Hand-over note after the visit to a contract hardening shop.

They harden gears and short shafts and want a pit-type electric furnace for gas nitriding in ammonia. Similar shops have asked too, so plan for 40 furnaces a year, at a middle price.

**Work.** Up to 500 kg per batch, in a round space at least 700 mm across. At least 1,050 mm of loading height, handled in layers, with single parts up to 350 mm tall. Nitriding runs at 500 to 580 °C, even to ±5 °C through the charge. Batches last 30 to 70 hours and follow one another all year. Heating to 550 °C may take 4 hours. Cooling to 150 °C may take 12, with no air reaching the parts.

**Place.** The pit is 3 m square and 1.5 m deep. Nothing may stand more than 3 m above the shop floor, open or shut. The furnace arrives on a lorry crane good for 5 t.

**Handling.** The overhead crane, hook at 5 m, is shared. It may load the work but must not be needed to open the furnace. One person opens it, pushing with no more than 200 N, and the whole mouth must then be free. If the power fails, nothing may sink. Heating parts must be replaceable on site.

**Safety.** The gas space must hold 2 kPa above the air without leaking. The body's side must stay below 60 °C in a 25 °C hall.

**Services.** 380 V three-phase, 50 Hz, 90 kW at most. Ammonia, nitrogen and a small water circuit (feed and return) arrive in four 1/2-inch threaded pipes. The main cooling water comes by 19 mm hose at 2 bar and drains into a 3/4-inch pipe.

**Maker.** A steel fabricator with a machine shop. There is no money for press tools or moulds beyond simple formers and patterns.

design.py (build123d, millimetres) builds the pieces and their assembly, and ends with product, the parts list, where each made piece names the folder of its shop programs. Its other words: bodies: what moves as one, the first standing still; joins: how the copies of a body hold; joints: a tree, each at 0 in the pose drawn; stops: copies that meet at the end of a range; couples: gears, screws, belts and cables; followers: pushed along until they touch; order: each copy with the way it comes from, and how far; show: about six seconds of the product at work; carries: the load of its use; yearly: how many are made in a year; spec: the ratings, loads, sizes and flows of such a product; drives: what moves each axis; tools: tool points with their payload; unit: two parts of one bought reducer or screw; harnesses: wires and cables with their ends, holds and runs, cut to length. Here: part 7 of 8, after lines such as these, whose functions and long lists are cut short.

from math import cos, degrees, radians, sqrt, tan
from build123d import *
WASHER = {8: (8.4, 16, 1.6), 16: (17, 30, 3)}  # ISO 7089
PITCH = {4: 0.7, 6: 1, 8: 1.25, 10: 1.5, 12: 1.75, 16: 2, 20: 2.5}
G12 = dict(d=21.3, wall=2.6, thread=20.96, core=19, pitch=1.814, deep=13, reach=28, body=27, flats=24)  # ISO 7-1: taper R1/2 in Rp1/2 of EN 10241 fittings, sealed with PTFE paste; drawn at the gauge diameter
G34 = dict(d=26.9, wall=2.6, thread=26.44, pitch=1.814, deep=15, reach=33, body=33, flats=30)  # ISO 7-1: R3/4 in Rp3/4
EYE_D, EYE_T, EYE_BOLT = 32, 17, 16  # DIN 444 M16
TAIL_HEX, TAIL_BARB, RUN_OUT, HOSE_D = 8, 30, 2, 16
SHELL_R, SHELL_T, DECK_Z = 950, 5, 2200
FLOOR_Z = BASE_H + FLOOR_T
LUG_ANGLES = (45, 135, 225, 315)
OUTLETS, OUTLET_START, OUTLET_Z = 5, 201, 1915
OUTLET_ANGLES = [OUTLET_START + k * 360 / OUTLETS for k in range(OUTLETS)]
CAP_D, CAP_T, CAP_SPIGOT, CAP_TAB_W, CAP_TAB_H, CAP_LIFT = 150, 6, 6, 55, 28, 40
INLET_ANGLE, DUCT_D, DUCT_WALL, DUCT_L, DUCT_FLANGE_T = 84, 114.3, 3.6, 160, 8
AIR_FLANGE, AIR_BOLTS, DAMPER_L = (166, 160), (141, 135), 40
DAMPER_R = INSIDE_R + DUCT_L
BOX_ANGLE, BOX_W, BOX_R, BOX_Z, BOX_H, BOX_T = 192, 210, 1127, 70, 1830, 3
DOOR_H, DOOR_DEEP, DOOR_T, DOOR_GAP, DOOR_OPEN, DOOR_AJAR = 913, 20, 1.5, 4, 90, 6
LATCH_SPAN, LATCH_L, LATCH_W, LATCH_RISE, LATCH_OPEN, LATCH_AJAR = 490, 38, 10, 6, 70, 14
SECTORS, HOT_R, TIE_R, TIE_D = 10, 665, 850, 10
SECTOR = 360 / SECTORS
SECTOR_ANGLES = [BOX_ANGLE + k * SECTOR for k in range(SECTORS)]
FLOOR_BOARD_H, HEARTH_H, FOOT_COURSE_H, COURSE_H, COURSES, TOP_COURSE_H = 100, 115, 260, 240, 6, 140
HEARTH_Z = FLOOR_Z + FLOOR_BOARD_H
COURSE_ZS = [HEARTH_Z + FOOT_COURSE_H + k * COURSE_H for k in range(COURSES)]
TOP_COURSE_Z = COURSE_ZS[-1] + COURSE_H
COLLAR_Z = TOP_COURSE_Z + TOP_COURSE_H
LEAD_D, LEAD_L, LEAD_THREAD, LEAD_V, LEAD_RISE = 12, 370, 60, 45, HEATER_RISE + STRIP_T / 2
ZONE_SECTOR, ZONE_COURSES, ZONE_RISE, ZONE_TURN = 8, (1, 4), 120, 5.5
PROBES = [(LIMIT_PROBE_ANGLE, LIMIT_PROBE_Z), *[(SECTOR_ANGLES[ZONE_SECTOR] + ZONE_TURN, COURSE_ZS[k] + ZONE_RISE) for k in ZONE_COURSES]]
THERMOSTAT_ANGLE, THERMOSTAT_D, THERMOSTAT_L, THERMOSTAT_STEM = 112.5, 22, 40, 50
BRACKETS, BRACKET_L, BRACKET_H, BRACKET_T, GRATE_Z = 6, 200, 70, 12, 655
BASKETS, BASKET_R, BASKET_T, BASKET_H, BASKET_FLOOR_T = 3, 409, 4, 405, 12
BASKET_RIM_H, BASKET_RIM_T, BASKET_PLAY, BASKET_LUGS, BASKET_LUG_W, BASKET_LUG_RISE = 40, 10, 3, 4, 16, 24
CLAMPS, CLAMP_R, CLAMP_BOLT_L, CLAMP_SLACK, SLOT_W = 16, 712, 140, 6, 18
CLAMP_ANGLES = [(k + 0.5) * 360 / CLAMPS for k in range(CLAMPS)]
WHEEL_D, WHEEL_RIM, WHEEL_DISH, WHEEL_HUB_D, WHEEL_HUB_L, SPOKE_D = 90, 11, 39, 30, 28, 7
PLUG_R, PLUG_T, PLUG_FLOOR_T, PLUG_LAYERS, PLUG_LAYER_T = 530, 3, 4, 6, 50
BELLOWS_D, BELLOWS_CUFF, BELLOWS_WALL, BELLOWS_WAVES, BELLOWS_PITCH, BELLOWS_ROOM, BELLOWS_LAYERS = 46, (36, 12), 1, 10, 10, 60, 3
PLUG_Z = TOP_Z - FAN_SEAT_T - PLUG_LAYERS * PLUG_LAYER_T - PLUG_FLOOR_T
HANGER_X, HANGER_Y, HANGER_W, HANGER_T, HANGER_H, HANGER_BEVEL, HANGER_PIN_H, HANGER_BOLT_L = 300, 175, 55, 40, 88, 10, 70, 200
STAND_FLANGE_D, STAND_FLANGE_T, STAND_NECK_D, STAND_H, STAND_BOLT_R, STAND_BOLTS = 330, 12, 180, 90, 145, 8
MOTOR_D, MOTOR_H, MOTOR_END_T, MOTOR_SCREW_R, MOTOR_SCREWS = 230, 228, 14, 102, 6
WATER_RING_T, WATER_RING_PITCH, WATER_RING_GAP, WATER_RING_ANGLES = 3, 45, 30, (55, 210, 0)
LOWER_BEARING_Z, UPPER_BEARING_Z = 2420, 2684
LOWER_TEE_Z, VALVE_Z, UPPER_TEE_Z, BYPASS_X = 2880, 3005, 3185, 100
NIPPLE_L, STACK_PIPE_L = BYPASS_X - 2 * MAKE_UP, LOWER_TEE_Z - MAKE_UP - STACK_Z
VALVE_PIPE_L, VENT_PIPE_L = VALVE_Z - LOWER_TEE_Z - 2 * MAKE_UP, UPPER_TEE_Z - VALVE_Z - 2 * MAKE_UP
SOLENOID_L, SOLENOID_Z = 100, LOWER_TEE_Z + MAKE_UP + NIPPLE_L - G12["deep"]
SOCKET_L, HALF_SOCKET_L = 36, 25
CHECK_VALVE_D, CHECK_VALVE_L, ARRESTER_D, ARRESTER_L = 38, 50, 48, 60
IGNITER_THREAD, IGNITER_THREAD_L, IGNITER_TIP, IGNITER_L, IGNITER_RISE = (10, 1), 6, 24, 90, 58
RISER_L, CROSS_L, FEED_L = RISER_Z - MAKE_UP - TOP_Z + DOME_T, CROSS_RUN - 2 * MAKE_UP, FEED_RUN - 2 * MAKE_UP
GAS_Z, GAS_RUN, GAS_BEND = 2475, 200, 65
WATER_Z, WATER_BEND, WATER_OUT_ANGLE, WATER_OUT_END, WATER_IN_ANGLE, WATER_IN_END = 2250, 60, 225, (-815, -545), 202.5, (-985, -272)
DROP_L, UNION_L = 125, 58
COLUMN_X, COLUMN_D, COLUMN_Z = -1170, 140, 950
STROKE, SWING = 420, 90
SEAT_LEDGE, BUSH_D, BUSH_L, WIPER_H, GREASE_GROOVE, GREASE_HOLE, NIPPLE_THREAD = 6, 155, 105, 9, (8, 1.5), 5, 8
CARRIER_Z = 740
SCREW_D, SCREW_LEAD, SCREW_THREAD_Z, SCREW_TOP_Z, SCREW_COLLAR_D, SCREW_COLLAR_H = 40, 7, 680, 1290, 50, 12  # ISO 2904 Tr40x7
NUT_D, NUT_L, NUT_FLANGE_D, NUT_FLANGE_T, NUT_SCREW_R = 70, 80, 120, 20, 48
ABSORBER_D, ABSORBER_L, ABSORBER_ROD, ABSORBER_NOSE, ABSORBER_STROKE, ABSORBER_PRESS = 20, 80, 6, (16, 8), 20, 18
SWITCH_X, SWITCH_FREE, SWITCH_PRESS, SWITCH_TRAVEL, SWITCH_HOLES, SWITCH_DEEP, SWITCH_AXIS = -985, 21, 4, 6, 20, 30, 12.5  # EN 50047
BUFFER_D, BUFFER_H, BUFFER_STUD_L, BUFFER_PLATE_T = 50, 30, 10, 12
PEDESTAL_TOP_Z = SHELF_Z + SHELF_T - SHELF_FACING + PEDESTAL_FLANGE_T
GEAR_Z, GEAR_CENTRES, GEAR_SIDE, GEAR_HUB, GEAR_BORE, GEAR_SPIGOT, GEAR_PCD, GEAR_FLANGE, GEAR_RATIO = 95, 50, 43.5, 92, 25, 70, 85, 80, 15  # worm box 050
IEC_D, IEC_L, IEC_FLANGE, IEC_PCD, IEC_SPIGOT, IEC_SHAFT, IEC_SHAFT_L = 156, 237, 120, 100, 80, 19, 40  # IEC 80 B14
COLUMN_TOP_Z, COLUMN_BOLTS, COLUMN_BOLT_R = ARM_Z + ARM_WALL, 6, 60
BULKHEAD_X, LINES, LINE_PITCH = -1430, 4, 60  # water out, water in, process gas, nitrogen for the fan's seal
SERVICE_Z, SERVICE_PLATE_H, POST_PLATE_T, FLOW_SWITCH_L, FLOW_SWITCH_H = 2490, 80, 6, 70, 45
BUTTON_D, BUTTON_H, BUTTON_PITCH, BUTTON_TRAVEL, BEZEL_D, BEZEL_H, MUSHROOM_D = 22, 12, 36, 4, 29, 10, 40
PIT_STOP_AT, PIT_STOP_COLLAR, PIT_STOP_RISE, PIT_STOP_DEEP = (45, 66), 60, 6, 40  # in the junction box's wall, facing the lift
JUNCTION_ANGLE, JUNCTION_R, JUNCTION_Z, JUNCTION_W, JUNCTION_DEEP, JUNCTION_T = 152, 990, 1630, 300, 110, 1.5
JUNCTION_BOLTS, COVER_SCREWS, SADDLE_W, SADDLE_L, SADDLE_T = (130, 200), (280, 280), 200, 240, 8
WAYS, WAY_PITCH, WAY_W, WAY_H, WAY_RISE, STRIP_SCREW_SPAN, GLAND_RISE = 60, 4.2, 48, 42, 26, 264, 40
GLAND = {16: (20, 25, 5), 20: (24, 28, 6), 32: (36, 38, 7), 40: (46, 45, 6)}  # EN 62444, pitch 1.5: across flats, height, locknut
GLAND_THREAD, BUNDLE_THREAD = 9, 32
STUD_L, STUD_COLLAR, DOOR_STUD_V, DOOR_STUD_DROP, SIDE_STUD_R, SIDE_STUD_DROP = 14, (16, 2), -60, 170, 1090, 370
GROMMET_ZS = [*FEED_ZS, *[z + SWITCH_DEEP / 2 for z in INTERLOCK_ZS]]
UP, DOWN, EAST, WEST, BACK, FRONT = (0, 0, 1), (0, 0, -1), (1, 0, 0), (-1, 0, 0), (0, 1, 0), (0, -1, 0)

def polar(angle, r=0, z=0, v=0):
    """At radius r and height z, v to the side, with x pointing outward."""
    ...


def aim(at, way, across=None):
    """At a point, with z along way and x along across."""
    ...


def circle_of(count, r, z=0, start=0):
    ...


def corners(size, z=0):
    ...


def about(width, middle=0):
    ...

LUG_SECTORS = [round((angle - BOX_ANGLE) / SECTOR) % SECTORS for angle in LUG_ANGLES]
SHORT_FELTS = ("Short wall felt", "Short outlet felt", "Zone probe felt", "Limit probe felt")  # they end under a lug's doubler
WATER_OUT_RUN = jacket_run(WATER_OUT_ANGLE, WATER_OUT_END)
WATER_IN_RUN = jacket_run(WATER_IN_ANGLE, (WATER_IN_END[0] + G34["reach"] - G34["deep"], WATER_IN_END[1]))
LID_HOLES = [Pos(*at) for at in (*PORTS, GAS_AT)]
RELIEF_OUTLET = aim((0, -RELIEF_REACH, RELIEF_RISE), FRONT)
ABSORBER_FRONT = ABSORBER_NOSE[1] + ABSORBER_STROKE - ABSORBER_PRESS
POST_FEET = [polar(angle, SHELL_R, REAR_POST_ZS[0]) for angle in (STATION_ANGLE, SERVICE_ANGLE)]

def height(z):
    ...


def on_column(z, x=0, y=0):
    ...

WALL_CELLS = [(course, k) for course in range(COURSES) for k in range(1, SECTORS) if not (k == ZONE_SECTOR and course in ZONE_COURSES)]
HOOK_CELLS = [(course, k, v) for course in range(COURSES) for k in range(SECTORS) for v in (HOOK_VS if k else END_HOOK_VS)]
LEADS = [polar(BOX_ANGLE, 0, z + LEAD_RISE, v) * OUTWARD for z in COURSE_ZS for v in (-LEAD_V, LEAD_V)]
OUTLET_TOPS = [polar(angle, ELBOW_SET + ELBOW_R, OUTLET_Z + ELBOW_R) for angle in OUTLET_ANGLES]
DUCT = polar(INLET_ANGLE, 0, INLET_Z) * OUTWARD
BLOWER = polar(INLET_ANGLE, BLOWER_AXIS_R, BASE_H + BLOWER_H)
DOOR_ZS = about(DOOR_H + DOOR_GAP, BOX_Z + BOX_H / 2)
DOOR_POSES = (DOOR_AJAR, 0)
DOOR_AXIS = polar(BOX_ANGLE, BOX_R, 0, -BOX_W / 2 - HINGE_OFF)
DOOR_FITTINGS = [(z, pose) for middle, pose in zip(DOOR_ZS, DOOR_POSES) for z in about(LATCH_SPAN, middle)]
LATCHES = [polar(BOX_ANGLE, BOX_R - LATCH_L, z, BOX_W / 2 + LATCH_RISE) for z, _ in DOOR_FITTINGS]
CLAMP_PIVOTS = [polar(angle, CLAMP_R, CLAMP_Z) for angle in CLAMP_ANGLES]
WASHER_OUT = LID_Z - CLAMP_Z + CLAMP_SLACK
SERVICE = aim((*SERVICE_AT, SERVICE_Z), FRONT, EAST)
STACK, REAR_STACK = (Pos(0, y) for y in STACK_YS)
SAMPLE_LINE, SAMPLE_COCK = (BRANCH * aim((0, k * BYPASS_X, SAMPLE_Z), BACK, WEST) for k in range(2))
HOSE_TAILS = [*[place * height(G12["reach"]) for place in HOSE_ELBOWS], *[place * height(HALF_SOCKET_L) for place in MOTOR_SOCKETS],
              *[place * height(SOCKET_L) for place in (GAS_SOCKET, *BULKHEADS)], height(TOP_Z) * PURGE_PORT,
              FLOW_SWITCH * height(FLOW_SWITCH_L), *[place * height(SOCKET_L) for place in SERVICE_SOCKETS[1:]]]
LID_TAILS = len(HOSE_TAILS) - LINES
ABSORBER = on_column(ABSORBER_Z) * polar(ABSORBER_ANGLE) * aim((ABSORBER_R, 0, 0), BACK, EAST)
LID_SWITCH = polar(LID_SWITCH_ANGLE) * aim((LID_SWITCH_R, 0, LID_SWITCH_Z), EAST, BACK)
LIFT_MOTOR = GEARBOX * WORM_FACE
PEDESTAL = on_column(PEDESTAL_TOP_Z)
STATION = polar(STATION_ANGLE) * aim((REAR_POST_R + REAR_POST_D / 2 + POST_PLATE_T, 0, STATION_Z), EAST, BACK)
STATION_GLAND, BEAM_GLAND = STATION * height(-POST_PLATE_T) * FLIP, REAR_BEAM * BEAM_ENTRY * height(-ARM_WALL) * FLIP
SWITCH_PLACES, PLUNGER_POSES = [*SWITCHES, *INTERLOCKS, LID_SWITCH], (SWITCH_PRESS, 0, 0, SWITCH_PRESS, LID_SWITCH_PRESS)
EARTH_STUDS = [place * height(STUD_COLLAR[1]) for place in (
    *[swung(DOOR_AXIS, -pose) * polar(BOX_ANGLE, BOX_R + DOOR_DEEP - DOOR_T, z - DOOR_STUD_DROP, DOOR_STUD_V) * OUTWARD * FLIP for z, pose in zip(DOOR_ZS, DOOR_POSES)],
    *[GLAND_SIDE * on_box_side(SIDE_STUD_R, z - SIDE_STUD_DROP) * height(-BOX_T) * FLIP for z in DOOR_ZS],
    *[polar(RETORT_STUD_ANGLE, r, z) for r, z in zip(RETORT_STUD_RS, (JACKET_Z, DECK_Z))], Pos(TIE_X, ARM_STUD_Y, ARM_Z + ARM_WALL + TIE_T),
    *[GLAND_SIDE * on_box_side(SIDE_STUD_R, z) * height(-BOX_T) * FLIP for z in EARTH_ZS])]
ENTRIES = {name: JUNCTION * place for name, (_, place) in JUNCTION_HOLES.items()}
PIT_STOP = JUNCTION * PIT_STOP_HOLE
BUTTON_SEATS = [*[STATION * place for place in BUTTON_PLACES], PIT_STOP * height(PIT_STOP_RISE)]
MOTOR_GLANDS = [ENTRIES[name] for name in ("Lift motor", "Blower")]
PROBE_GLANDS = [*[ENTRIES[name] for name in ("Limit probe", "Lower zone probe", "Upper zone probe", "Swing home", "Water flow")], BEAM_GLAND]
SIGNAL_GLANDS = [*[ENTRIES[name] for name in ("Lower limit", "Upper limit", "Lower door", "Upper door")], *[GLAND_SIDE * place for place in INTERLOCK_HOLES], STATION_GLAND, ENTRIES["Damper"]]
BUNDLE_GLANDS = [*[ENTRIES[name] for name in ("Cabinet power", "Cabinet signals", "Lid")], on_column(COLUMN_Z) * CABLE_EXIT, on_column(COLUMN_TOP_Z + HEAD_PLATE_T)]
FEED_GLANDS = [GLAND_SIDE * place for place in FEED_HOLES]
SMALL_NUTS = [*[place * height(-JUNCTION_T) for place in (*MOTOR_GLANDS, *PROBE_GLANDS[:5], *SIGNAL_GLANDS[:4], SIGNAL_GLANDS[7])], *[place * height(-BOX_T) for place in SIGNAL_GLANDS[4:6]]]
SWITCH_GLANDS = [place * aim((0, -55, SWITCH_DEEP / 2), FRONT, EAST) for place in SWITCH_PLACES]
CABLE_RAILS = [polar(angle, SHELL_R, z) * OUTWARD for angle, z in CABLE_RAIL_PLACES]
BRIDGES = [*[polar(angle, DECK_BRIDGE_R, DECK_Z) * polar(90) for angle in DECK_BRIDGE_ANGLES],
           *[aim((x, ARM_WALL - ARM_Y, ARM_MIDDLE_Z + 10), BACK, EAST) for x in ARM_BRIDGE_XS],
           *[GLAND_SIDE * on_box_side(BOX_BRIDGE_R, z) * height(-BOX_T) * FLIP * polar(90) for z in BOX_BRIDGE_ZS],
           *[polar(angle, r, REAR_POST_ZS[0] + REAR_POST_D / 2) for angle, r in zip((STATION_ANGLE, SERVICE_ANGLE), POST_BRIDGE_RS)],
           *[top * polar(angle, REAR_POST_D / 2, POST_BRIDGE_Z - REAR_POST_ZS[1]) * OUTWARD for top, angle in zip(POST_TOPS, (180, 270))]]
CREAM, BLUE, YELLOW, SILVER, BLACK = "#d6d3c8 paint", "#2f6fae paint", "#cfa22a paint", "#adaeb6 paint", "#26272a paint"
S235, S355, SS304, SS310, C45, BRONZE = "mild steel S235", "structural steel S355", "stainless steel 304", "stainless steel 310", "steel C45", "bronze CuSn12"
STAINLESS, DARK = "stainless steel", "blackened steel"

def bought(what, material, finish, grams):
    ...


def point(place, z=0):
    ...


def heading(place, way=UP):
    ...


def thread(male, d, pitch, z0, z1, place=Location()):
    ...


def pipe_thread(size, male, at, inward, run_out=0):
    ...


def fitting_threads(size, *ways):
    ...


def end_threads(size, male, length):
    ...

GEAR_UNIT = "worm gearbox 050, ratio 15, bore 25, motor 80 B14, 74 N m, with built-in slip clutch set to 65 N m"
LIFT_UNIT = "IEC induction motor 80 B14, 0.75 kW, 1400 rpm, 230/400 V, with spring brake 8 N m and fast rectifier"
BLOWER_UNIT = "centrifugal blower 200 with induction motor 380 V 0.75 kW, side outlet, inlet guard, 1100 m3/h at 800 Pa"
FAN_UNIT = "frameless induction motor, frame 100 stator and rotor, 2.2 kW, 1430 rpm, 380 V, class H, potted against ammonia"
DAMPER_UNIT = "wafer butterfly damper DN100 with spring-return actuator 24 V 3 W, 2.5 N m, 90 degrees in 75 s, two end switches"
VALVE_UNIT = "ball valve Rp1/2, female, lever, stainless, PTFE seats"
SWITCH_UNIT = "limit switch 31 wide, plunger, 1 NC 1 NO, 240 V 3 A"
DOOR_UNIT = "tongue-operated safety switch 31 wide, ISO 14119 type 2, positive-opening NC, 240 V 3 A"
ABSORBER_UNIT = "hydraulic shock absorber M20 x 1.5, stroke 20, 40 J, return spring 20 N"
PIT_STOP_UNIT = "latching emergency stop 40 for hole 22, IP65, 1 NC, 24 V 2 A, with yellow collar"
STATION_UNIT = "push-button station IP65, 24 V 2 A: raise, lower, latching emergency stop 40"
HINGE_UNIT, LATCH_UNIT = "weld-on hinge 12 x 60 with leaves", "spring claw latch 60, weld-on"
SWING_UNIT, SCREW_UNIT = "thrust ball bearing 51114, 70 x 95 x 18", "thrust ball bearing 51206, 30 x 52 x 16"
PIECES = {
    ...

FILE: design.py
    "Lid thermocouple": bought("sheathed temperature probe K, 8 x 538, 1100 C", SS310, STAINLESS, 200),
    "Probe fitting": bought("probe compression fitting for 8, PTFE ferrule, on flange 60", "stainless steel 316", STAINLESS, 160),
    "Junction box": bought("sheet steel terminal box 300 x 300 x 110, IP65", "steel DC01", "light grey paint", 2900),
    "Junction cover": bought("screw-on cover with foamed gasket for terminal box 300 x 300", "steel DC01", "light grey paint", 1230),
    "Terminal row": bought("60 rail terminals 4.2 wide, 800 V, for wires to 2.5 mm2, on a 35 mm rail: 46 plain, 4 earthing, 5 type K pairs", "PA6-GF30 V0", "light grey plastic", 540),
    "Motor gland": bought("nylon gland M16 x 1.5 for cable 8", "PA6", "light grey plastic", 8),
    "Probe gland": bought("nylon gland M16 x 1.5 for cable 4.6", "PA6", "light grey plastic", 8),
    "Signal gland": bought("nylon gland M16 x 1.5 for cable 6.2", "PA6", "light grey plastic", 8),
    "Switch gland": bought("nylon gland M20 x 1.5 for cable 6.2", "PA6", "light grey plastic", 13),
    "Bundle gland": bought("nylon gland M32 x 1.5 with multiple insert", "PA6", "light grey plastic", 34),
    "Feed gland": bought("nickel-plated gland M40 x 1.5 with four-hole silicone insert", "brass", "nickel", 260),
    "Deck gland": bought("nylon gland M20 x 1.5 with three-hole insert", "PA6", "light grey plastic", 13),
    "Deck gland nut": bought("nylon gland locknut M20 x 1.5", "PA6", "light grey plastic", 2),
    "Fan feedthrough": bought("gas-tight flanged feedthrough with O-ring, 4 sleeved solder pins 9 apart, 630 V 10 A, M17 socket outside", "stainless steel 316", STAINLESS, 120),
    "Mast grommet": bought("rubber sleeve grommet for hole 32, bore 26, 28 long", "rubber EPDM", "black rubber", 12),
    "Gland nut": bought("nylon gland locknut M16 x 1.5", "PA6", "light grey plastic", 1.3),
    "Bundle gland nut": bought("nylon gland locknut M32 x 1.5", "PA6", "light grey plastic", 4),
    "Feed gland nut": bought("nickel-plated gland locknut M40 x 1.5", "brass", "nickel", 40),
    "Hinge pin half": bought(HINGE_UNIT, S235, CREAM, 45),
    "Hinge socket half": bought(HINGE_UNIT, S235, YELLOW, 32),
    "Latch base": bought(LATCH_UNIT, SS304, STAINLESS, 7),
    "Latch claw": bought(LATCH_UNIT, "stainless spring steel 301", STAINLESS, 12),
    "Damper body": bought(DAMPER_UNIT, "aluminium", BLUE, 2400),
    "Damper blade": bought(DAMPER_UNIT, "steel", "zinc steel", 300),
    "Blower scroll": bought(BLOWER_UNIT, "mild steel sheet", BLUE, 7980),
    "Blower motor": bought(BLOWER_UNIT, "aluminium and steel", "grey paint", 9120),
    "Blower wheel": bought(BLOWER_UNIT, "mild steel sheet", "zinc steel", 1900),
    "Fan stator": bought(FAN_UNIT, "electrical steel and copper", "steel", 11500),
    "Fan rotor": bought(FAN_UNIT, "electrical steel and aluminium", "steel", 4800),
    "Vent valve body": bought(VALVE_UNIT, "stainless steel 316", STAINLESS, 190),
    "Vent valve lever": bought(VALVE_UNIT, "stainless steel 316", STAINLESS, 55),
    "Sample cock body": bought(VALVE_UNIT, "stainless steel 316", STAINLESS, 190),
    "Sample cock lever": bought(VALVE_UNIT, "stainless steel 316", STAINLESS, 55),
    "Button box": bought(STATION_UNIT, "PC", "yellow plastic", 290),
    "Lift button": bought(STATION_UNIT, "PA6", "black plastic", 5),
    "Stop button": bought(STATION_UNIT, "PA6", "red plastic", 20),
    "Limit switch": bought(SWITCH_UNIT, "PA6-GF30", "red plastic", 90),
    "Limit switch plunger": bought(SWITCH_UNIT, STAINLESS, "steel", 8),
    "Door switch": bought(DOOR_UNIT, "PA6-GF30", "red plastic", 90),
    "Door switch plunger": bought(DOOR_UNIT, STAINLESS, "steel", 8),
    "Door tongue": bought("coded tongue for safety switch", SS304, STAINLESS, 7),
    "Absorber body": bought(ABSORBER_UNIT, "steel", DARK, 140),
    "Absorber rod": bought(ABSORBER_UNIT, "steel", "steel", 22),
    "Absorber nut": bought("steel locknut M20 x 1.5", "steel", DARK, 13),
    "Pit stop body": bought(PIT_STOP_UNIT, "PA6", "yellow plastic", 30),
    "Pit stop button": bought(PIT_STOP_UNIT, "PA6", "red plastic", 20),
    "Pit stop nut": bought("panel nut M22 x 1.5", "PA6", "black plastic", 2),
    "Swing bearing lower": bought(SWING_UNIT, "bearing steel 100Cr6", "ground steel", 133),
    "Swing bearing balls": bought(SWING_UNIT, "bearing steel 100Cr6", "bright steel", 87.5),
    "Swing bearing upper": bought(SWING_UNIT, "bearing steel 100Cr6", "ground steel", 129.5),
    "Screw bearing upper": bought(SCREW_UNIT, "bearing steel 100Cr6", "ground steel", 49.4),
    "Screw bearing balls": bought(SCREW_UNIT, "bearing steel 100Cr6", "bright steel", 32.5),
    "Screw bearing lower": bought(SCREW_UNIT, "bearing steel 100Cr6", "ground steel", 48.1),
    "Gearbox housing": bought(GEAR_UNIT, "aluminium", BLUE, 2100),
    "Gearbox hollow shaft": bought(GEAR_UNIT, "cast iron and bronze", "steel", 710),
    "Gearbox worm": bought(GEAR_UNIT, "case-hardening steel", "steel", 420),
    "Lift motor": bought(LIFT_UNIT, "aluminium", "grey paint", 10400),
    "Lift motor cowl": bought(LIFT_UNIT, "mild steel", "black paint", 285),
    "Lift motor shaft": bought(LIFT_UNIT, C45, "steel", 855),
}

SPIGOT_G12 = [pipe_thread(G12, True, (0, 0, 0), DOWN)]
THREADS = {
    "Swing bolt": [thread(True, EYE_BOLT, PITCH[EYE_BOLT], EYE_D, CLAMP_BOLT_L)],
    "Handwheel": [thread(False, EYE_BOLT, PITCH[EYE_BOLT], 0, WHEEL_HUB_L)],
    "Hanger bolt": [thread(True, EYE_BOLT, PITCH[EYE_BOLT], EYE_D, HANGER_BOLT_L)],
    "Lift screw": [thread(True, SCREW_D, SCREW_LEAD, SCREW_THREAD_Z - PEDESTAL_TOP_Z, SCREW_TOP_Z - PEDESTAL_TOP_Z)],
    "Lift nut": [thread(False, SCREW_D, SCREW_LEAD, -NUT_FLANGE_T, NUT_L)],
    **{name: [thread(True, size, 1.5, 0, -GLAND_THREAD)] for name, size in
       {"Motor gland": 16, "Probe gland": 16, "Signal gland": 16, "Switch gland": 20, "Deck gland": 20, "Bundle gland": BUNDLE_THREAD, "Feed gland": 40}.items()},
    **{name: [thread(False, size, 1.5, 0, GLAND[size][2])] for name, size in {"Gland nut": 16, "Deck gland nut": 20, "Absorber nut": ABSORBER_D, "Bundle gland nut": BUNDLE_THREAD, "Feed gland nut": 40}.items()},
    **{name: [thread(False, 20, 1.5, -55, -46, aim((0, 0, SWITCH_DEEP / 2), BACK))] for name in ("Limit switch", "Door switch")},
    "Absorber body": [thread(True, ABSORBER_D, 1.5, ABSORBER_FRONT, ABSORBER_FRONT + ABSORBER_L)],
    "Pit stop body": [thread(True, BUTTON_D, 1.5, 0, -PIT_STOP_DEEP)], "Pit stop nut": [thread(False, BUTTON_D, 1.5, 0, PIT_STOP_RISE)],
    "Junction box": [*[thread(False, 6, PITCH[6], 0, -14, place) for place in corners(COVER_SCREWS, JUNCTION_DEEP)],
                     *[thread(False, 4, PITCH[4], 10, JUNCTION_T, Pos(x, 0)) for x in about(STRIP_SCREW_SPAN)]],
    "Swing buffer": [thread(True, 10, PITCH[10], 0, -BUFFER_STUD_L)],
    **{name: [thread(True, *IGNITER_THREAD, 0, -IGNITER_THREAD_L)] for name in ("Igniter", "Flame probe")},
    "Earth stud": [thread(True, 8, PITCH[8], 0, STUD_L)],
    "Grease nipple": [thread(True, NIPPLE_THREAD, 1, 0, -6)],
    "Gearbox housing": [thread(False, 8, PITCH[8], GEAR_SIDE, GEAR_SIDE - 12, place) for place in circle_of(4, GEAR_PCD / 2, start=45)],
    "Lift motor": [thread(False, 6, PITCH[6], 0, -12, place) for place in circle_of(4, IEC_PCD / 2, start=45)],
    "Pipe elbow": fitting_threads(G12, EAST, UP), "Water elbow": fitting_threads(G34, EAST, UP), "Pipe tee": fitting_threads(G12, EAST, UP, DOWN),
    "Vent valve body": fitting_threads(G12, UP, DOWN), "Sample cock body": fitting_threads(G12, UP, DOWN), "Exhaust valve": end_threads(G12, False, SOLENOID_L),
    "Pipe socket": end_threads(G12, False, SOCKET_L), "Half socket": end_threads(G12, False, HALF_SOCKET_L)[:1], "Water union": end_threads(G34, False, UNION_L),
    "Relief valve": [pipe_thread(G12, False, (0, 0, 0), UP), pipe_thread(G12, False, RELIEF_OUTLET.position, BACK)], "Burner tip": [pipe_thread(G12, False, (0, 0, 0), UP)],
    **{name: [*SPIGOT_G12, pipe_thread(G12, True, (0, 0, length), UP)] for name, length in {"Check valve": CHECK_VALVE_L, "Flame arrester": ARRESTER_L}.items()},
    "Flow switch": [*SPIGOT_G12, pipe_thread(G12, False, (0, 0, FLOW_SWITCH_L), DOWN)],
    **{name: end_threads(G12, True, length) for name, length in
       {"Vent pipe": VENT_PIPE_L, "Valve pipe": VALVE_PIPE_L, "Nipple": NIPPLE_L, "Cross pipe": CROSS_L, "Feed pipe": FEED_L}.items()},
    "Stack pipe": end_threads(G12, True, STACK_PIPE_L)[:1], "Riser pipe": end_threads(G12, True, RISER_L)[:1], "Water drop pipe": end_threads(G34, True, DROP_L),
    "Gas pipe": [pipe_thread(G12, True, (GAS_RUN, 0, GAS_Z - PLUG_Z), WEST, RUN_OUT)],
    "Water outlet pipe": [pipe_thread(G34, True, WATER_OUT_RUN[1], EAST, RUN_OUT)], "Water inlet pipe": [pipe_thread(G34, True, WATER_IN_RUN[1], EAST, RUN_OUT)],
    "Lead rod": [thread(True, LEAD_D, PITCH[LEAD_D], LEAD_L - LEAD_THREAD, LEAD_L)],
    **{name: SPIGOT_G12 for name in ("Hose tail", "Angle tail", "Sample plug", "Vent tube fitting", "Water tube fitting", "Relief tube fitting", "Wall thermocouple",
                                      "Jacket thermostat", "Pressure gauge", "Pressure transmitter", "Hydrogen probe")},
    "Water hose tail": [pipe_thread(G34, True, (0, 0, 0), DOWN)],
}


# ---- The product: bodies and joins
def copies(name, last=1, first=1, step=1):
    return [f"{name}-{k}" for k in range(first, last + 1, step)]


def ones(*names):
    return [f"{name}-1" for name in names]


def onto(many, one, how="weld"):
    return [[copy, one, how] for copy in many]


def pairs(these, those, how="weld"):
    return [[a, b, how] for a, b in zip(these, those)]


def wall_block(course, k):
    if k == 0:
        return f"Lead block-{course + 1}"
    return f"Wall block-{WALL_CELLS.index((course, k)) + 1}" if (course, k) in WALL_CELLS else f"Zone probe block-{ZONE_COURSES.index(course) + 1}"


def heater_ring(course):
    """The strips of one ring, from the star point round to the phase."""
    return [f"Heater end-{2 * course + 2}", *copies("Heater panel", (course + 1) * (SECTORS - 1), course * (SECTORS - 1) + 1), f"Heater end-{2 * course + 1}"]


def hooks(course, k):
    return [f"Heater hook-{n}" for n, cell in enumerate(HOOK_CELLS, 1) if cell[:2] == (course, k)]


def basket_lugs(k):
    return copies("Basket lug", BASKET_LUGS * k, BASKET_LUGS * (k - 1) + 1)


def earth_point(k):
    return [f"{name}-{k}" for name in ("Earth stud", "Earth washer", "Earth nut")]


BASE_BEAMS, CROSS_BEAMS = ["Base side beam-1", *copies("Base beam", 2), "Base side beam-2"], copies("Base cross beam", 6)
CLAMP_NUMBERS, CAP_NUMBERS = range(1, CLAMPS + 1), range(1, OUTLETS + 1)
DECK_BRIDGES, ARM_BRIDGES, BOX_BRIDGES, POST_BRIDGES = (copies("Cable bridge", last, first) for first, last in ((1, 5), (6, 9), (10, 12), (13, 16)))
BULKHEAD_COPIES, SERVICE_COPIES = copies("Pipe socket", 1 + LINES, 2), copies("Pipe socket", 1 + 2 * LINES, 2 + LINES)
REAR_POSTS = ones("Station post", "Service post")
DOORS = ("lower door", "upper door")
PLUNGERS = {  # each with what presses it
    "lower limit": ["Limit switch plunger-1", "Torque fork-1"], "upper limit": ["Limit switch plunger-2", "Torque fork-1"],
    "lower interlock": ["Door switch plunger-1", "Door tongue-1"], "upper interlock": ["Door switch plunger-2", "Door tongue-2"], "lid switch": ["Limit switch plunger-3", "Striker screw-1"]}
SWITCH_COPIES = [[plunger.replace(" plunger", ""), plunger] for plunger, _ in PLUNGERS.values()]
BUTTONS = {"raise button": ["Lift button-1", "Button box-1"], "lower button": ["Lift button-2", "Button box-1"], "stop button": ["Stop button-1", "Button box-1"],
           "pit stop button": ["Pit stop button-1", "Pit stop body-1"]}
LID_COUNTS = {
    "Plug foot board": BELLOWS_LAYERS, "Plug board": PLUG_LAYERS - BELLOWS_LAYERS - 1, "Port bellows": len(LID_HOLES), "Feedthrough screw": 4, "Angle tail": LINES, "Relief tube fitting": 2,
    "Lid rib": 4, "Baffle post": 4, "Baffle bolt": 4, "Baffle washer": 4, "Hanger lug": 4, "Hanger bolt": 4, "Hanger pin": 4, "Hanger pin clip": 4, "Hanger nut": 8,
    "Fan stand bolt": STAND_BOLTS, "Motor O-ring": 2, "Motor screw": 2 * MOTOR_SCREWS, "Port tube": 3, "Port flange": 5, "Port gasket": 3, "Port bolt": 12, "Port nut": 12,
    "Fan stand washer": STAND_BOLTS, "Motor washer": 2 * MOTOR_SCREWS, "Foot washer": 2, "Link fitting": 2,
    "Stack pipe": 2, "Cooler foot": 2, "Cooler tube": 2, "Cooler cone": 2, "Pipe tee": 7, "Valve pipe": 2, "Vent pipe": 2, "Nipple": 7, "Vent tube fitting": 2, "Pipe socket": 1 + LINES,
    "Riser pipe": 2, "Pipe elbow": 13, "Cross pipe": 3, "Feed pipe": 3, "Pipe clip": 4, "Water tube fitting": 2, "Cooler feed tube": 2, "Half socket": 2,
    "Hose tail": LID_TAILS, "Foot screw": 2, "Head side": 2, "Head wrapper": 2, "Column bolt": COLUMN_BOLTS, "Hood tab": 4, "Hood screw": 4,
    "Handle bolt": 4, "Handle nut": 4, "Rating plate screw": 4, "Motor flange": 2, "Water ring": len(WATER_RING_ANGLES), "Cooler strip": 4}
BODIES = {  # the thrust bearings' balls run at half speed; baskets, grate and retort lift out by crane
    "frame": ["Shell-1"],
    "carrier": [*ones("Nut carrier", "Torque fork", "Lift nut", "Screw skirt", "Swing bearing lower", "Swing bearing balls"), *copies("Lift nut screw", 4), *copies("Skirt screw", 4),
                *ones("Keeper clip", "Absorber bracket", "Absorber body", "Absorber nut"), "Grease nipple-3"],
    "lid": [*ones("Column", "Foot arm", "Foot hub", "Foot bush", "Guide rod", "Guide rod pin", "Swing bearing upper", "Front beam", "Rear beam", "Head floor", "Head sleeve",
                  "Head plate", "Arm tie", "Tail plate", "Nose plate", "Arm top plate", "Arm hood", "Handle flange", "Handle", "Handle plug", "Rating plate", "Lid flange",
                  "Lid dome", "Lid divider", "Guide ear", "Plug wall", "Plug floor", "Shaft tube", "Fan seat", "Baffle", "Fan stand", "Fan seat O-ring", "Motor housing",
                  "Motor sleeve", "Motor cap", "Fan stator", "Shaft seal", "Lower bearing outer", "Upper bearing outer", "Lid thermocouple", "Probe fitting", "Vent valve body",
                  "Burner tip", "Exhaust valve", "Vent tube", "Relief valve", "Gas pipe", "Cooler link tube", "Fan feedthrough", "Wave washer",
                  "Sample cock body", "Sample plug", "Pressure gauge", "Pressure transmitter", "Hydrogen probe", "Igniter", "Flame probe", "Plug top board",
                  "Check valve", "Flame arrester", "Relief tube", "Lid striker", "Striker screw", "Striker nut", "Keeper washer"),
            "Stop block-5", "Probe gland-6", *copies("Bundle gland", 5, 4), *ARM_BRIDGES, *earth_point(7),
            *[copy for name, count in LID_COUNTS.items() for copy in copies(name, count)]],
    "fan": ones("Fan shaft", "Wear sleeve", "Fan rotor", "Lower bearing inner", "Upper bearing inner", "Impeller", "Impeller key", "Impeller washer", "Impeller nut", "Impeller locknut"),
    "lift screw": ones("Lift screw", "Screw bearing upper", "Screw bearing balls", "Gearbox hollow shaft", "Lift screw key", "End washer", "End lock washer", "End bolt"),
    "lift rotor": ones("Lift motor shaft", "Gearbox worm"),
    "blower": ["Blower wheel-1"], "damper": ["Damper blade-1"], "vent valve": ["Vent valve lever-1"], "sample cock": ["Sample cock lever-1"], "absorber": ["Absorber rod-1"],
    **{name: pair[:1] for name, pair in (BUTTONS | PLUNGERS).items()},
    **{f"bolt {k}": [f"Swing bolt-{k}"] for k in CLAMP_NUMBERS},
    **{f"wheel {k}": [f"Handwheel-{k}", f"Clamp washer-{k}"] for k in CLAMP_NUMBERS},  # the washer is loose on its bolt
    **{f"cap {k}": [f"Outlet cap-{k}", f"Cap tab-{k}"] for k in CAP_NUMBERS},
    **{door: [f"Box door-{k}", f"Door seal-{k}", f"Door tongue-{k}", *copies("Hinge socket half", 2 * k, 2 * k - 1), *earth_point(k)] for k, door in enumerate(DOORS, 1)},
    **{f"latch {k}": [f"Latch claw-{k}"] for k in range(1, 5)},
}

# Mild steel is MAG-welded; stainless steel and the heater strip are TIG-welded, with 309L filler where stainless meets mild steel.
JOINS = [
    *onto(["Base ring-1", "Shell-1", *BASE_BEAMS, *copies("Lining rod", SECTORS)], "Floor plate-1"), *onto(BASE_BEAMS, "Base ring-1"),
    *[join for beams in (BASE_BEAMS[:-1], BASE_BEAMS[1:]) for join in pairs(CROSS_BEAMS, 2 * beams)],
    *onto([*copies("Stiffener", SECTORS), *copies("Lifting lug", 4), *copies("Probe boss", 3), *copies("Outlet elbow", OUTLETS), *ones("Box gland side", "Box side"), *copies("Box end", 2),
           *copies("Lower cheek", 2), *copies("Upper cheek", 2), *copies("Shelf rib", 2), *copies("Cable rail", len(CABLE_RAILS)),
           *ones("Rim band", "Air duct", "Swing stop", "Drive shelf", "Lift mast", "Junction saddle")], "Shell-1"),
    *[[f"Lug doubler-{n}", piece, "weld"] for n, k in enumerate(LUG_SECTORS, 1) for piece in ("Shell-1", *copies("Stiffener", k + 1, k))], *onto(copies("Lifting lug", 4), "Rim band-1"),
    *[["Mast doubler-1", piece, "weld"] for piece in ("Shell-1", "Stiffener-1", f"Stiffener-{SECTORS}")], *onto(["Cleat bar-1", *copies("Post foot", 2)], "Shell-1"),
    *pairs([*copies("Post foot", 2), *ones("Station plate", "Service plate"), *POST_BRIDGES], 4 * REAR_POSTS),
    *pairs(copies("Post plug", 2), REAR_POSTS, "press"), *onto(SERVICE_COPIES, "Service plate-1"),
    *pairs(copies("Door seal", 2), copies("Box door", 2), "glue"), *pairs(copies("Door tongue", 2), copies("Box door", 2)), ["Drip hood-1", "Box gland side-1", "weld"],
    *onto(copies("Interlock plate", 2), "Box side-1"), *onto([*DECK_BRIDGES, *copies("Retort dowel", 2), "Lid switch post-1"], "Deck-1"), *onto(ARM_BRIDGES, "Front beam-1"),
    *onto(copies("Mast grommet", len(GROMMET_ZS)), "Lift mast-1", "press"),
    *onto([*copies("Box end", 2), "Box tie-1", *BOX_BRIDGES], "Box gland side-1"), *onto([*copies("Box end", 2), "Box tie-1"], "Box side-1"),
    *onto(copies("Hinge pin half", 4), "Box gland side-1"), *onto(copies("Latch base", 4), "Box side-1"),
    *onto(copies("Hinge socket half", 2), "Box door-1"), *onto(copies("Hinge socket half", 4, 3), "Box door-2"),
    *pairs(copies("Outlet flange", OUTLETS), copies("Outlet elbow", OUTLETS)), *pairs(copies("Cap tab", OUTLETS), copies("Outlet cap", OUTLETS)),
    *pairs(copies("Earth stud", len(EARTH_STUDS)), [*copies("Box door", 2), *ones("Box gland side", "Box gland side", "Seat ring", "Deck", "Arm tie", "Box gland side", "Box gland side")]),
    ["Duct flange-1", "Air duct-1", "weld"], ["Deck neck-1", "Deck-1", "weld"], ["Buffer plate-1", "Swing stop-1", "weld"],
    *onto([*copies("Lower cheek", 2), "Eye stay-1"], "Guide seat-1"), *onto(copies("Upper cheek", 2), "Guide seat-2"), ["Guide eye-1", "Eye stay-1", "weld"],
    *pairs([*copies("Seat bush", 2), *copies("Wiper", 2)], 2 * copies("Guide seat", 2), "press"),
    *onto(copies("Shelf rib", 2), "Drive shelf-1"), *onto([*copies("Stop block", 4), *copies("Guide seat", 2), *ones("Drive shelf", "Rim band", "Sensor shelf")], "Lift mast-1"),

    *[[f"Hearth slab-{k + 1}", f"Floor board-{(k + side) % SECTORS + 1}", "rests"] for k in range(SECTORS) for side in (0, 1)],
    *[join for course in range(COURSES) for k in range(SECTORS) for join in onto(hooks(course, k), wall_block(course, k), "glue")],  # set in refractory cement
    *[join for course in range(COURSES) for join in pairs(heater_ring(course), heater_ring(course)[1:])],
    *pairs(copies("Lead rod", 2 * COURSES), copies("Heater end", 2 * COURSES)), *pairs(copies("Collar nut", 2 * COURSES), copies("Lead rod", 2 * COURSES)),

    *onto([*ones("Retort head", "Retort flange", "Seat ring", "Jacket divider"), *copies("Grate bracket", BRACKETS)], "Retort wall-1"), *onto(ones("Retort plug"), "Retort head-1"),
    *onto([*ones("Retort flange", "Seat ring", "Water outlet pipe", "Water inlet pipe"), "Half socket-3", *copies("Clevis plate", 2 * CLAMPS)], "Jacket wall-1"),
    ["Overflow elbow-1", "Water outlet pipe-1", "weld"], ["Pin bracket-1", "Retort flange-1", "weld"], ["Seat ring-1", "Deck-1", "rests"],
    *[["Grate-1", bracket, "rests"] for bracket in copies("Grate bracket", BRACKETS)], ["Guide cylinder-1", "Grate-1", "weld"], ["Basket floor-1", "Grate-1", "rests"],
    *pairs(copies("Basket floor", BASKETS), copies("Basket wall", BASKETS)), *pairs(copies("Basket rim", BASKETS), copies("Basket wall", BASKETS)),
    *[join for k in range(1, BASKETS + 1) for join in onto(basket_lugs(k), f"Basket rim-{k}")],
    *pairs(copies("Basket floor", BASKETS, 2), copies("Basket rim", BASKETS), "rests"),
    *onto(ones("Lid seal", "Rope seal"), "Retort flange-1", "rests"), *[["Neck packing-1", block, "rests"] for block in copies("Collar block", SECTORS)],

    *onto([*ones("Lid flange", "Plug wall", "Fan seat", "Lid divider", "Gas pipe"), *copies("Port tube", 3), *copies("Hanger lug", 4), *copies("Riser pipe", 2), *copies("Pipe clip", 4)], "Lid dome-1"),
    *onto(ones("Plug wall", "Guide ear", "Lid striker"), "Lid flange-1"), ["Shaft tube-1", "Fan seat-1", "weld"],
    *[join for piece in ones("Lid dome", "Fan seat", "Plug wall") for join in onto(copies("Lid rib", 4), piece)],
    *onto([*ones("Plug wall", "Shaft tube"), *copies("Port bellows", 4), *copies("Baffle post", 4)], "Plug floor-1"), *pairs(copies("Port bellows", 4), [*copies("Port tube", 3), "Gas pipe-1"]),
    *pairs(copies("Port flange", 5), [*copies("Port tube", 3), *copies("Stack pipe", 2)]),
    *[[f"{end}-{k}", f"{tube}-{k}", "weld"] for k in (1, 2) for end in ("Cooler foot", "Cooler cone") for tube in ("Stack pipe", "Cooler tube")],
    *pairs(copies("Cooler feed tube", 2), copies("Cooler tube", 2)), *pairs(copies("Link fitting", 2), copies("Cooler tube", 2)),
    # A compression fitting's nut crimps its ferrule onto the tube, and can be undone
    *onto(copies("Link fitting", 2), "Cooler link tube-1", "crimp"), *onto(copies("Relief tube fitting", 2), "Relief tube-1", "crimp"), ["Probe fitting-1", "Lid thermocouple-1", "crimp"],
    *pairs(copies("Water tube fitting", 2), copies("Cooler feed tube", 2), "crimp"), *onto(copies("Vent tube fitting", 2), "Vent tube-1", "crimp"),
    *onto(copies("Pipe clip", 2), "Feed pipe-1", "clamp"), *onto(copies("Pipe clip", 4, 3), "Feed pipe-2", "clamp"),
    *onto(copies("Cooler strip", 2), "Stack pipe-1"), *onto(copies("Cooler strip", 4, 3), "Stack pipe-2"),
    *onto([*copies("Motor flange", 2), *copies("Water ring", len(WATER_RING_ANGLES))], "Motor housing-1"),
    *onto([*copies("Motor flange", 2), *copies("Half socket", 2)], "Motor sleeve-1"), ["Fan stator-1", "Motor housing-1", "press"],
    ["Shaft seal-1", "Fan stand-1", "press"], *onto(ones("Wear sleeve", "Fan rotor", "Lower bearing inner", "Upper bearing inner"), "Fan shaft-1", "press"),

    ["Swing bearing lower-1", "Nut carrier-1", "press"], ["Screw bearing upper-1", "Lift screw-1", "press"],  # push fits, which the lid's weight keeps seated
    *onto(ones("Torque fork", "Absorber bracket"), "Nut carrier-1"), *onto(["Foot hub-1", "Stop block-5"], "Foot arm-1"), ["Keeper washer-1", "Foot hub-1", "rests"],
    ["Foot bush-1", "Foot hub-1", "press"], *onto(ones("Guide rod", "Guide rod pin"), "Foot arm-1", "press"),
    *[join for beam in ones("Front beam", "Rear beam") for join in onto(ones("Head plate", "Arm tie", "Tail plate", "Nose plate", "Arm top plate"), beam)],
    *onto(["Head side-1", *copies("Hood tab", 2)], "Front beam-1"), *onto(["Head side-2", *copies("Hood tab", 4, 3), *BULKHEAD_COPIES], "Rear beam-1"),
    *[join for side in copies("Head side", 2) for join in onto(["Head floor-1", *copies("Head wrapper", 2)], side)],
    *onto(ones("Head plate", "Head floor"), "Head sleeve-1"), ["Handle-1", "Handle flange-1", "weld"], ["Handle plug-1", "Handle-1", "press"],
]


# ---- The product: what moves
def joint(name, kind, on, place, way=UP, moves=None, **more):
    return {"name": name, "type": kind, "on": on, "moves": moves or name, "at": point(place), "axis": heading(place, way), **more}


TIGHT, UNSCREWED = (360 * way / PITCH[EYE_BOLT] for way in (-CLAMP_SLACK, CLAMP_BOLT_L - WASHER_OUT - WASHER[EYE_BOLT][2]))
LATCH_RANGES = [[-LATCH_AJAR * bool(pose), LATCH_OPEN - LATCH_AJAR * bool(pose)] for _, pose in DOOR_FITTINGS]
JOINTS = [
    joint("lift", "slide", "frame", on_column(CARRIER_Z), moves="carrier", range=[0, STROKE]),
    joint("swing", "hinge", "carrier", on_column(COLUMN_Z), DOWN, "lid", range=[0, SWING], after={"lift": STROKE}),
    joint("absorber", "slide", "carrier", ABSORBER, range=[-ABSORBER_PRESS, ABSORBER_STROKE - ABSORBER_PRESS]),
    joint("lift screw", "hinge", "frame", PEDESTAL),
    joint("lift rotor", "hinge", "frame", LIFT_MOTOR),
    joint("fan", "hinge", "lid", height(LOWER_BEARING_Z)),
    joint("blower", "hinge", "frame", BLOWER, FRONT),
    joint("damper", "hinge", "frame", DUCT * height(DAMPER_R + DAMPER_L / 2), WEST, range=[0, 90]),
    joint("vent valve", "hinge", "lid", STACK * height(VALVE_Z), BACK, range=[0, 90], holds_by=ones("Vent valve lever", "Vent valve body")),
    joint("sample cock", "hinge", "lid", SAMPLE_COCK, WEST, range=[0, 90], holds_by=ones("Sample cock lever", "Sample cock body")),
    *[joint(name, "slide", "frame", place, DOWN, range=[0, BUTTON_TRAVEL], holds_by=pair) for (name, pair), place in zip(BUTTONS.items(), BUTTON_SEATS)],
    *[joint(name, "slide", "frame", place * height(SWITCH_AXIS), FRONT, range=[-pose, SWITCH_TRAVEL - pose])
      for name, place, pose in zip(PLUNGERS, SWITCH_PLACES, PLUNGER_POSES)],
    *[joint(f"bolt {k}", "hinge", "frame", pivot, FRONT, range=[0, 90], holds_by="hand") for k, pivot in enumerate(CLAMP_PIVOTS, 1)],
    *[joint(f"wheel {k}", "screw", f"bolt {k}", pivot * Pos(WASHER_OUT, 0), EAST, pitch=PITCH[EYE_BOLT], range=[TIGHT, UNSCREWED], comes_out=True, after={f"bolt {k}": 90})
      for k, pivot in enumerate(CLAMP_PIVOTS, 1)],
    *[joint(f"cap {k}", "slide", "frame", top, range=[0, CAP_LIFT], loose=True) for k, top in enumerate(OUTLET_TOPS, 1)],
    *[joint(f"latch {k}", "hinge", "frame", place, range=span, holds_by=[f"Latch claw-{k}", f"Latch base-{k}"], after={DOORS[0]: -DOOR_AJAR} if span[0] else {})
      for k, (place, span) in enumerate(zip(LATCHES, LATCH_RANGES), 1)],
    *[joint(door, "hinge", "frame", DOOR_AXIS * height(z), DOWN, range=[-pose, DOOR_OPEN - pose], holds_by="hand", lifts_off=True,
            after={} if pose else {"latch 3": LATCH_OPEN, "latch 4": LATCH_OPEN}) for door, z, pose in zip(DOORS, DOOR_ZS, DOOR_POSES)],
]
STOPS = [
    {"joint": "lift", "at": 0, "between": ["Torque fork-1", "Stop block-1"]}, {"joint": "lift", "at": STROKE, "between": ["Torque fork-1", "Stop block-2"]},
    {"joint": "swing", "at": 0, "between": ones("Guide rod", "Guide eye")}, {"joint": "swing", "at": SWING, "between": ones("Guide rod", "Swing buffer")},
    *[{"joint": f"bolt {k}", "at": 0, "between": [f"Handwheel-{k}", "Deck-1"]} for k in CLAMP_NUMBERS],
    *[{"joint": f"bolt {k}", "at": 90, "between": [f"Swing bolt-{k}", "Lid flange-1"]} for k in CLAMP_NUMBERS],
    *[{"joint": f"wheel {k}", "at": TIGHT, "between": [f"Clamp washer-{k}", "Lid flange-1"]} for k in CLAMP_NUMBERS],
    *[{"joint": door, "at": -pose, "between": [f"Door seal-{k}", "Box side-1"]} for k, (door, pose) in enumerate(zip(DOORS, DOOR_POSES), 1)],
]

# ---- The product: order of assembly
def put(names, way=None, travel=0):
    """One step. A plain name stands for its first copy."""
    names = names if isinstance(names, list) else [names if names[0] == "@" or names[-1].isdigit() else f"{names}-1"]
    return {"put": names, "from": list(way), "travel": travel} if way else {"put": names}


def led(names, *moves):
    return {**put(names), "path": [list(move) for move in moves]}


def group(name, *steps):
    return {"group": name, "steps": list(steps)}


def radial(angle):
    return heading(polar(angle), EAST)


def lowered(names, z):
    """Into the shell from above, one by one."""
    return [put(name, UP, DECK_Z - z + 50) for name in names]


def along_axes(name, places, travel, first=1):
    """Each copy along its own axis."""
    return [put(f"{name}-{k}", heading(place), travel) for k, place in enumerate(places, first)]


def from_within(name, places, way_out, first=1):
    """Each nut in through its box's mouth, then along its axis."""
    return [led(f"{name}-{k}", Vector(heading(place)) * -15, Vector(way_out) * 200) for k, place in enumerate(places, first)]


def earthed(*numbers):
    """Each stud is welded on, and takes its washer and nut."""
    return [put(copy, heading(EARTH_STUDS[k - 1]), 20) for k in numbers for copy in earth_point(k)]


BOX_OUT, DUCT_OUT, JUNCTION_OUT = radial(BOX_ANGLE), radial(INLET_ANGLE), radial(JUNCTION_ANGLE)
SHELL_STEPS = [
    put("Base ring"), put(BASE_BEAMS, UP, 100), put(CROSS_BEAMS, UP, 100), put("Floor plate", UP, 100), put("Shell", UP, 100),
    put([*copies("Stiffener", SECTORS), *copies("Lining rod", SECTORS)], UP, DECK_Z), put(copies("Lug doubler", 4), UP, 200), put("Mast doubler", UP, 950), put("Rim band", UP, 100),
    *[put(f"Lifting lug-{k}", radial(angle), 100) for k, angle in enumerate(LUG_ANGLES, 1)],
    *[put(f"Probe boss-{k}", radial(angle), 100) for k, (angle, _) in enumerate(PROBES, 1)],
    put(ones("Swing stop", "Drive shelf"), WEST, 200), put("Lift mast", WEST, 400), put(copies("Guide seat", 2), WEST, 100), put("Sensor shelf", BACK, 50),
    *[put([f"{name}-{k}" for name in ("Lower cheek", "Upper cheek", "Shelf rib")], way, 100) for k, way in ((1, FRONT), (2, BACK))],
    put(copies("Stop block", 2), FRONT, 100), put(copies("Stop block", 4, 3), BACK, 100), put(ones("Eye stay", "Buffer plate"), WEST, 100), put("Guide eye", WEST, 100),
    put("Cleat bar", BOX_OUT, 30),
    group("gland side", put("Box gland side"), put("Drip hood", radial(BOX_ANGLE - 90), 30), put(BOX_BRIDGES, radial(BOX_ANGLE + 90), 30), *earthed(3, 4, 8, 9)), put("@gland side", BOX_OUT, 400),
    put("Box side", BOX_OUT, 400), put([*copies("Box end", 2), "Box tie-1"], BOX_OUT, 400), put(copies("Hinge pin half", 4), BOX_OUT, 100),
    *[put([f"Latch base-{k}", f"Latch claw-{k}"], radial(BOX_ANGLE + 90), 50) for k in (1, 2)],
    *[put(f"Outlet elbow-{k}", radial(angle), 200) for k, angle in enumerate(OUTLET_ANGLES, 1)], put(copies("Outlet flange", OUTLETS), UP, 200),
    put("Air duct", DUCT_OUT, 100), put("Duct flange", DUCT_OUT, 100), put(copies("Interlock plate", 2), BOX_OUT, 100), put("Junction saddle", JUNCTION_OUT, 100),
    *along_axes("Cable rail", CABLE_RAILS, 30), *[put(copy, heading(foot, EAST), 100) for k, foot in enumerate(POST_FEET) for copy in (f"Post foot-{k + 1}", REAR_POSTS[k])],
    put("Station plate", heading(STATION), 30), put("Service plate", heading(SERVICE), 50), put(SERVICE_COPIES, heading(SERVICE), 50), put(copies("Post plug", 2), UP, 150),
    *along_axes("Cable bridge", BRIDGES[12:], 30, 13),
    put(copies("Seat bush", 2), UP, 200), put(copies("Wiper", 2), UP, 50), put(copies("Grease nipple", 2), BACK, 50), put("Swing buffer", WEST, 30),
]
LINING_STEPS = [
    put([*ones("Lead felt", "Inlet felt", *SHORT_FELTS), *copies("Outlet felt", 2), *copies("Wall felt", 2)], UP, DECK_Z),
    *lowered(copies("Floor board", SECTORS), FLOOR_Z), put(copies("Joint blanket", SECTORS), UP, DECK_Z),
    *lowered([*copies("Foot block", SECTORS - 1), "Inlet block-1", *copies("Hearth slab", SECTORS)], HEARTH_Z),
    *[step for course, z in enumerate(COURSE_ZS) for step in lowered([wall_block(course, k) for k in range(SECTORS)], z)],
    *lowered([*copies("Top block", 4), *copies("Outlet block", OUTLETS), "Limit probe block-1"], TOP_COURSE_Z),
    *[put([heater_ring(course)[k] for course in range(COURSES)], radial(BOX_ANGLE + k * SECTOR + 180), 200) for k in range(SECTORS + 1)],
    *[put([hook for course in range(COURSES) for hook in hooks(course, k)], radial(angle + 180), 200) for k, angle in enumerate(SECTOR_ANGLES)],
    put(copies("Lead bushing", len(LEADS)), BOX_OUT, 500), put(copies("Lead rod", len(LEADS)), BOX_OUT, 500), put(copies("Collar nut", len(LEADS)), BOX_OUT, 200),
    *[put(copies(name, COURSES), BOX_OUT, 200) for name in ("Lead cleat", "Cleat washer", "Cleat bolt")], put(copies("Terminal nut", len(LEADS)), BOX_OUT, 200),
    put([*copies("Star bar", 2), *copies("Phase tab", COURSES)], BOX_OUT, 200), put(copies("Terminal washer", len(LEADS)), BOX_OUT, 200),
    put(copies("Terminal nut", 2 * len(LEADS), len(LEADS) + 1), BOX_OUT, 200),
    *lowered(copies("Collar block", SECTORS), COLLAR_Z), put("Neck packing", UP, 120),
    group("deck", put("Deck"), put("Deck neck", DOWN, 100), put([*DECK_BRIDGES, *copies("Retort dowel", 2), "Lid switch post-1"], UP, 30), *earthed(6)), put("@deck", UP, 250),
    put(copies("Deck washer", SECTORS), UP, 20), put(copies("Deck bolt", SECTORS), UP, 50),
    *[put(f"Wall thermocouple-{k}", radial(angle), 400) for k, (angle, _) in enumerate(PROBES, 1)],
]
ELECTRIC_STEPS = [
    group("junction box", put("Junction box"), put("Terminal row", JUNCTION_OUT, 150), put(copies("Terminal row screw", 2), JUNCTION_OUT, 150),
          *along_axes("Motor gland", MOTOR_GLANDS, 30), *along_axes("Probe gland", PROBE_GLANDS[:5], 30), *along_axes("Signal gland", SIGNAL_GLANDS[:4], 30),
          *along_axes("Signal gland", SIGNAL_GLANDS[7:], 30, 8), put("Deck gland", UP, 30), *from_within("Deck gland nut", [ENTRIES["Deck"]], JUNCTION_OUT),
          put(BUTTONS["pit stop button"], heading(PIT_STOP), 50), led("Pit stop nut", Vector(heading(PIT_STOP)) * -45, Vector(JUNCTION_OUT) * 200),
          *along_axes("Bundle gland", BUNDLE_GLANDS[:3], 30), *from_within("Gland nut", SMALL_NUTS[:-2], JUNCTION_OUT), *from_within("Bundle gland nut", BUNDLE_GLANDS[:3], JUNCTION_OUT)),
    put("@junction box", JUNCTION_OUT, 100), put(copies("Junction screw", 4), JUNCTION_OUT, 150),
    *along_axes("Signal gland", SIGNAL_GLANDS[4:6], 30, 5), *from_within("Gland nut", SMALL_NUTS[-2:], BOX_OUT, len(SMALL_NUTS) - 1),
    *along_axes("Feed gland", FEED_GLANDS, 30), *from_within("Feed gland nut", FEED_GLANDS, BOX_OUT), put(copies("Mast grommet", len(GROMMET_ZS)), BACK, 50),
    *[led(copies(name, COURSES), (0, 0, -30), Vector(BOX_OUT) * 250) for name in ("Tab washer", "Tab nut")], put(copies("Tab bolt", COURSES), BOX_OUT, 250),
    *[group(f"switch {k}", put(SWITCH_COPIES[k - 1]), put(f"Switch gland-{k}", heading(place), 20)) for k, place in enumerate(SWITCH_GLANDS, 1)],
    *[put(f"@switch {k}", BOX_OUT, 150) for k in (3, 4)], led(copies("Switch screw", 8, 5), (0, 0, 45), Vector(BOX_OUT) * 100),
    put("Signal gland-7", heading(STATION_GLAND), 30), put(["Button box-1", *copies("Lift button", 2), "Stop button-1"], heading(STATION), 30), put(copies("Button box screw", 4), heading(STATION), 80),
    put("Flow switch", heading(SERVICE), 30), put(copies("Hose tail", len(HOSE_TAILS), LID_TAILS + 1), heading(SERVICE), 30),
]
RETORT_STEPS = [
    group("retort", put("Retort wall"), put(copies("Grate bracket", BRACKETS), DOWN, 100), put("Retort head", DOWN, 100), put("Retort plug", DOWN, 100),
          put("Seat ring", UP, 100), put("Jacket divider", UP, 100),
          put("Jacket wall", UP, 100), put("Water outlet pipe", radial(WATER_OUT_ANGLE), 100), put("Overflow elbow", UP, 80),
          put("Retort flange", UP, 100), put(copies("Clevis plate", 2 * CLAMPS), UP, 120), put("Pin bracket", EAST, 100),
          put("Half socket-3", radial(THERMOSTAT_ANGLE), 100), put("Water inlet pipe", radial(WATER_IN_ANGLE), 100), *earthed(5)),
    put("@retort", UP, DECK_Z), put("Jacket thermostat", radial(THERMOSTAT_ANGLE), 60), put("Guide pin", UP, 80),
    *[led(nut, (0, 0, -k), (100, 0, 0)) for nut, k in zip(copies("Guide pin nut", 2), (42, 24))],
    put(ones("Water elbow", "Water union"), WEST, 40), put("Water drop pipe", DOWN, 40), put("Water union-2", DOWN, 40), put("Water hose tail", DOWN, 40),
    *[step for k, angle in enumerate(CLAMP_ANGLES, 1) for step in (
        group(f"clamp {k}", put(f"Swing bolt-{k}"), put(f"Clamp washer-{k}", radial(angle), 80), put(f"Handwheel-{k}", radial(angle), 80)),
        put(f"@clamp {k}", UP, 150), put(f"Clamp pin-{k}", radial(angle - 90), 60))],
    put(copies("Clamp pin clip", CLAMPS), UP, 80), put(ones("Lid seal", "Rope seal"), UP, 200),
    put("@switch 5", heading(LID_SWITCH), 50), put(copies("Switch screw", 10, 9), heading(LID_SWITCH), 50),
    group("grate", put("Grate"), put("Guide cylinder", UP, 50)), put("@grate", UP, 1800),
    *[step for k in range(1, BASKETS + 1) for step in (
        group(f"basket {k}", put(f"Basket floor-{k}"), put(f"Basket wall-{k}", UP, 50), put(f"Basket rim-{k}", UP, 50), put(basket_lugs(k), UP, 50)),
        put(f"@basket {k}", UP, 1800))],
]
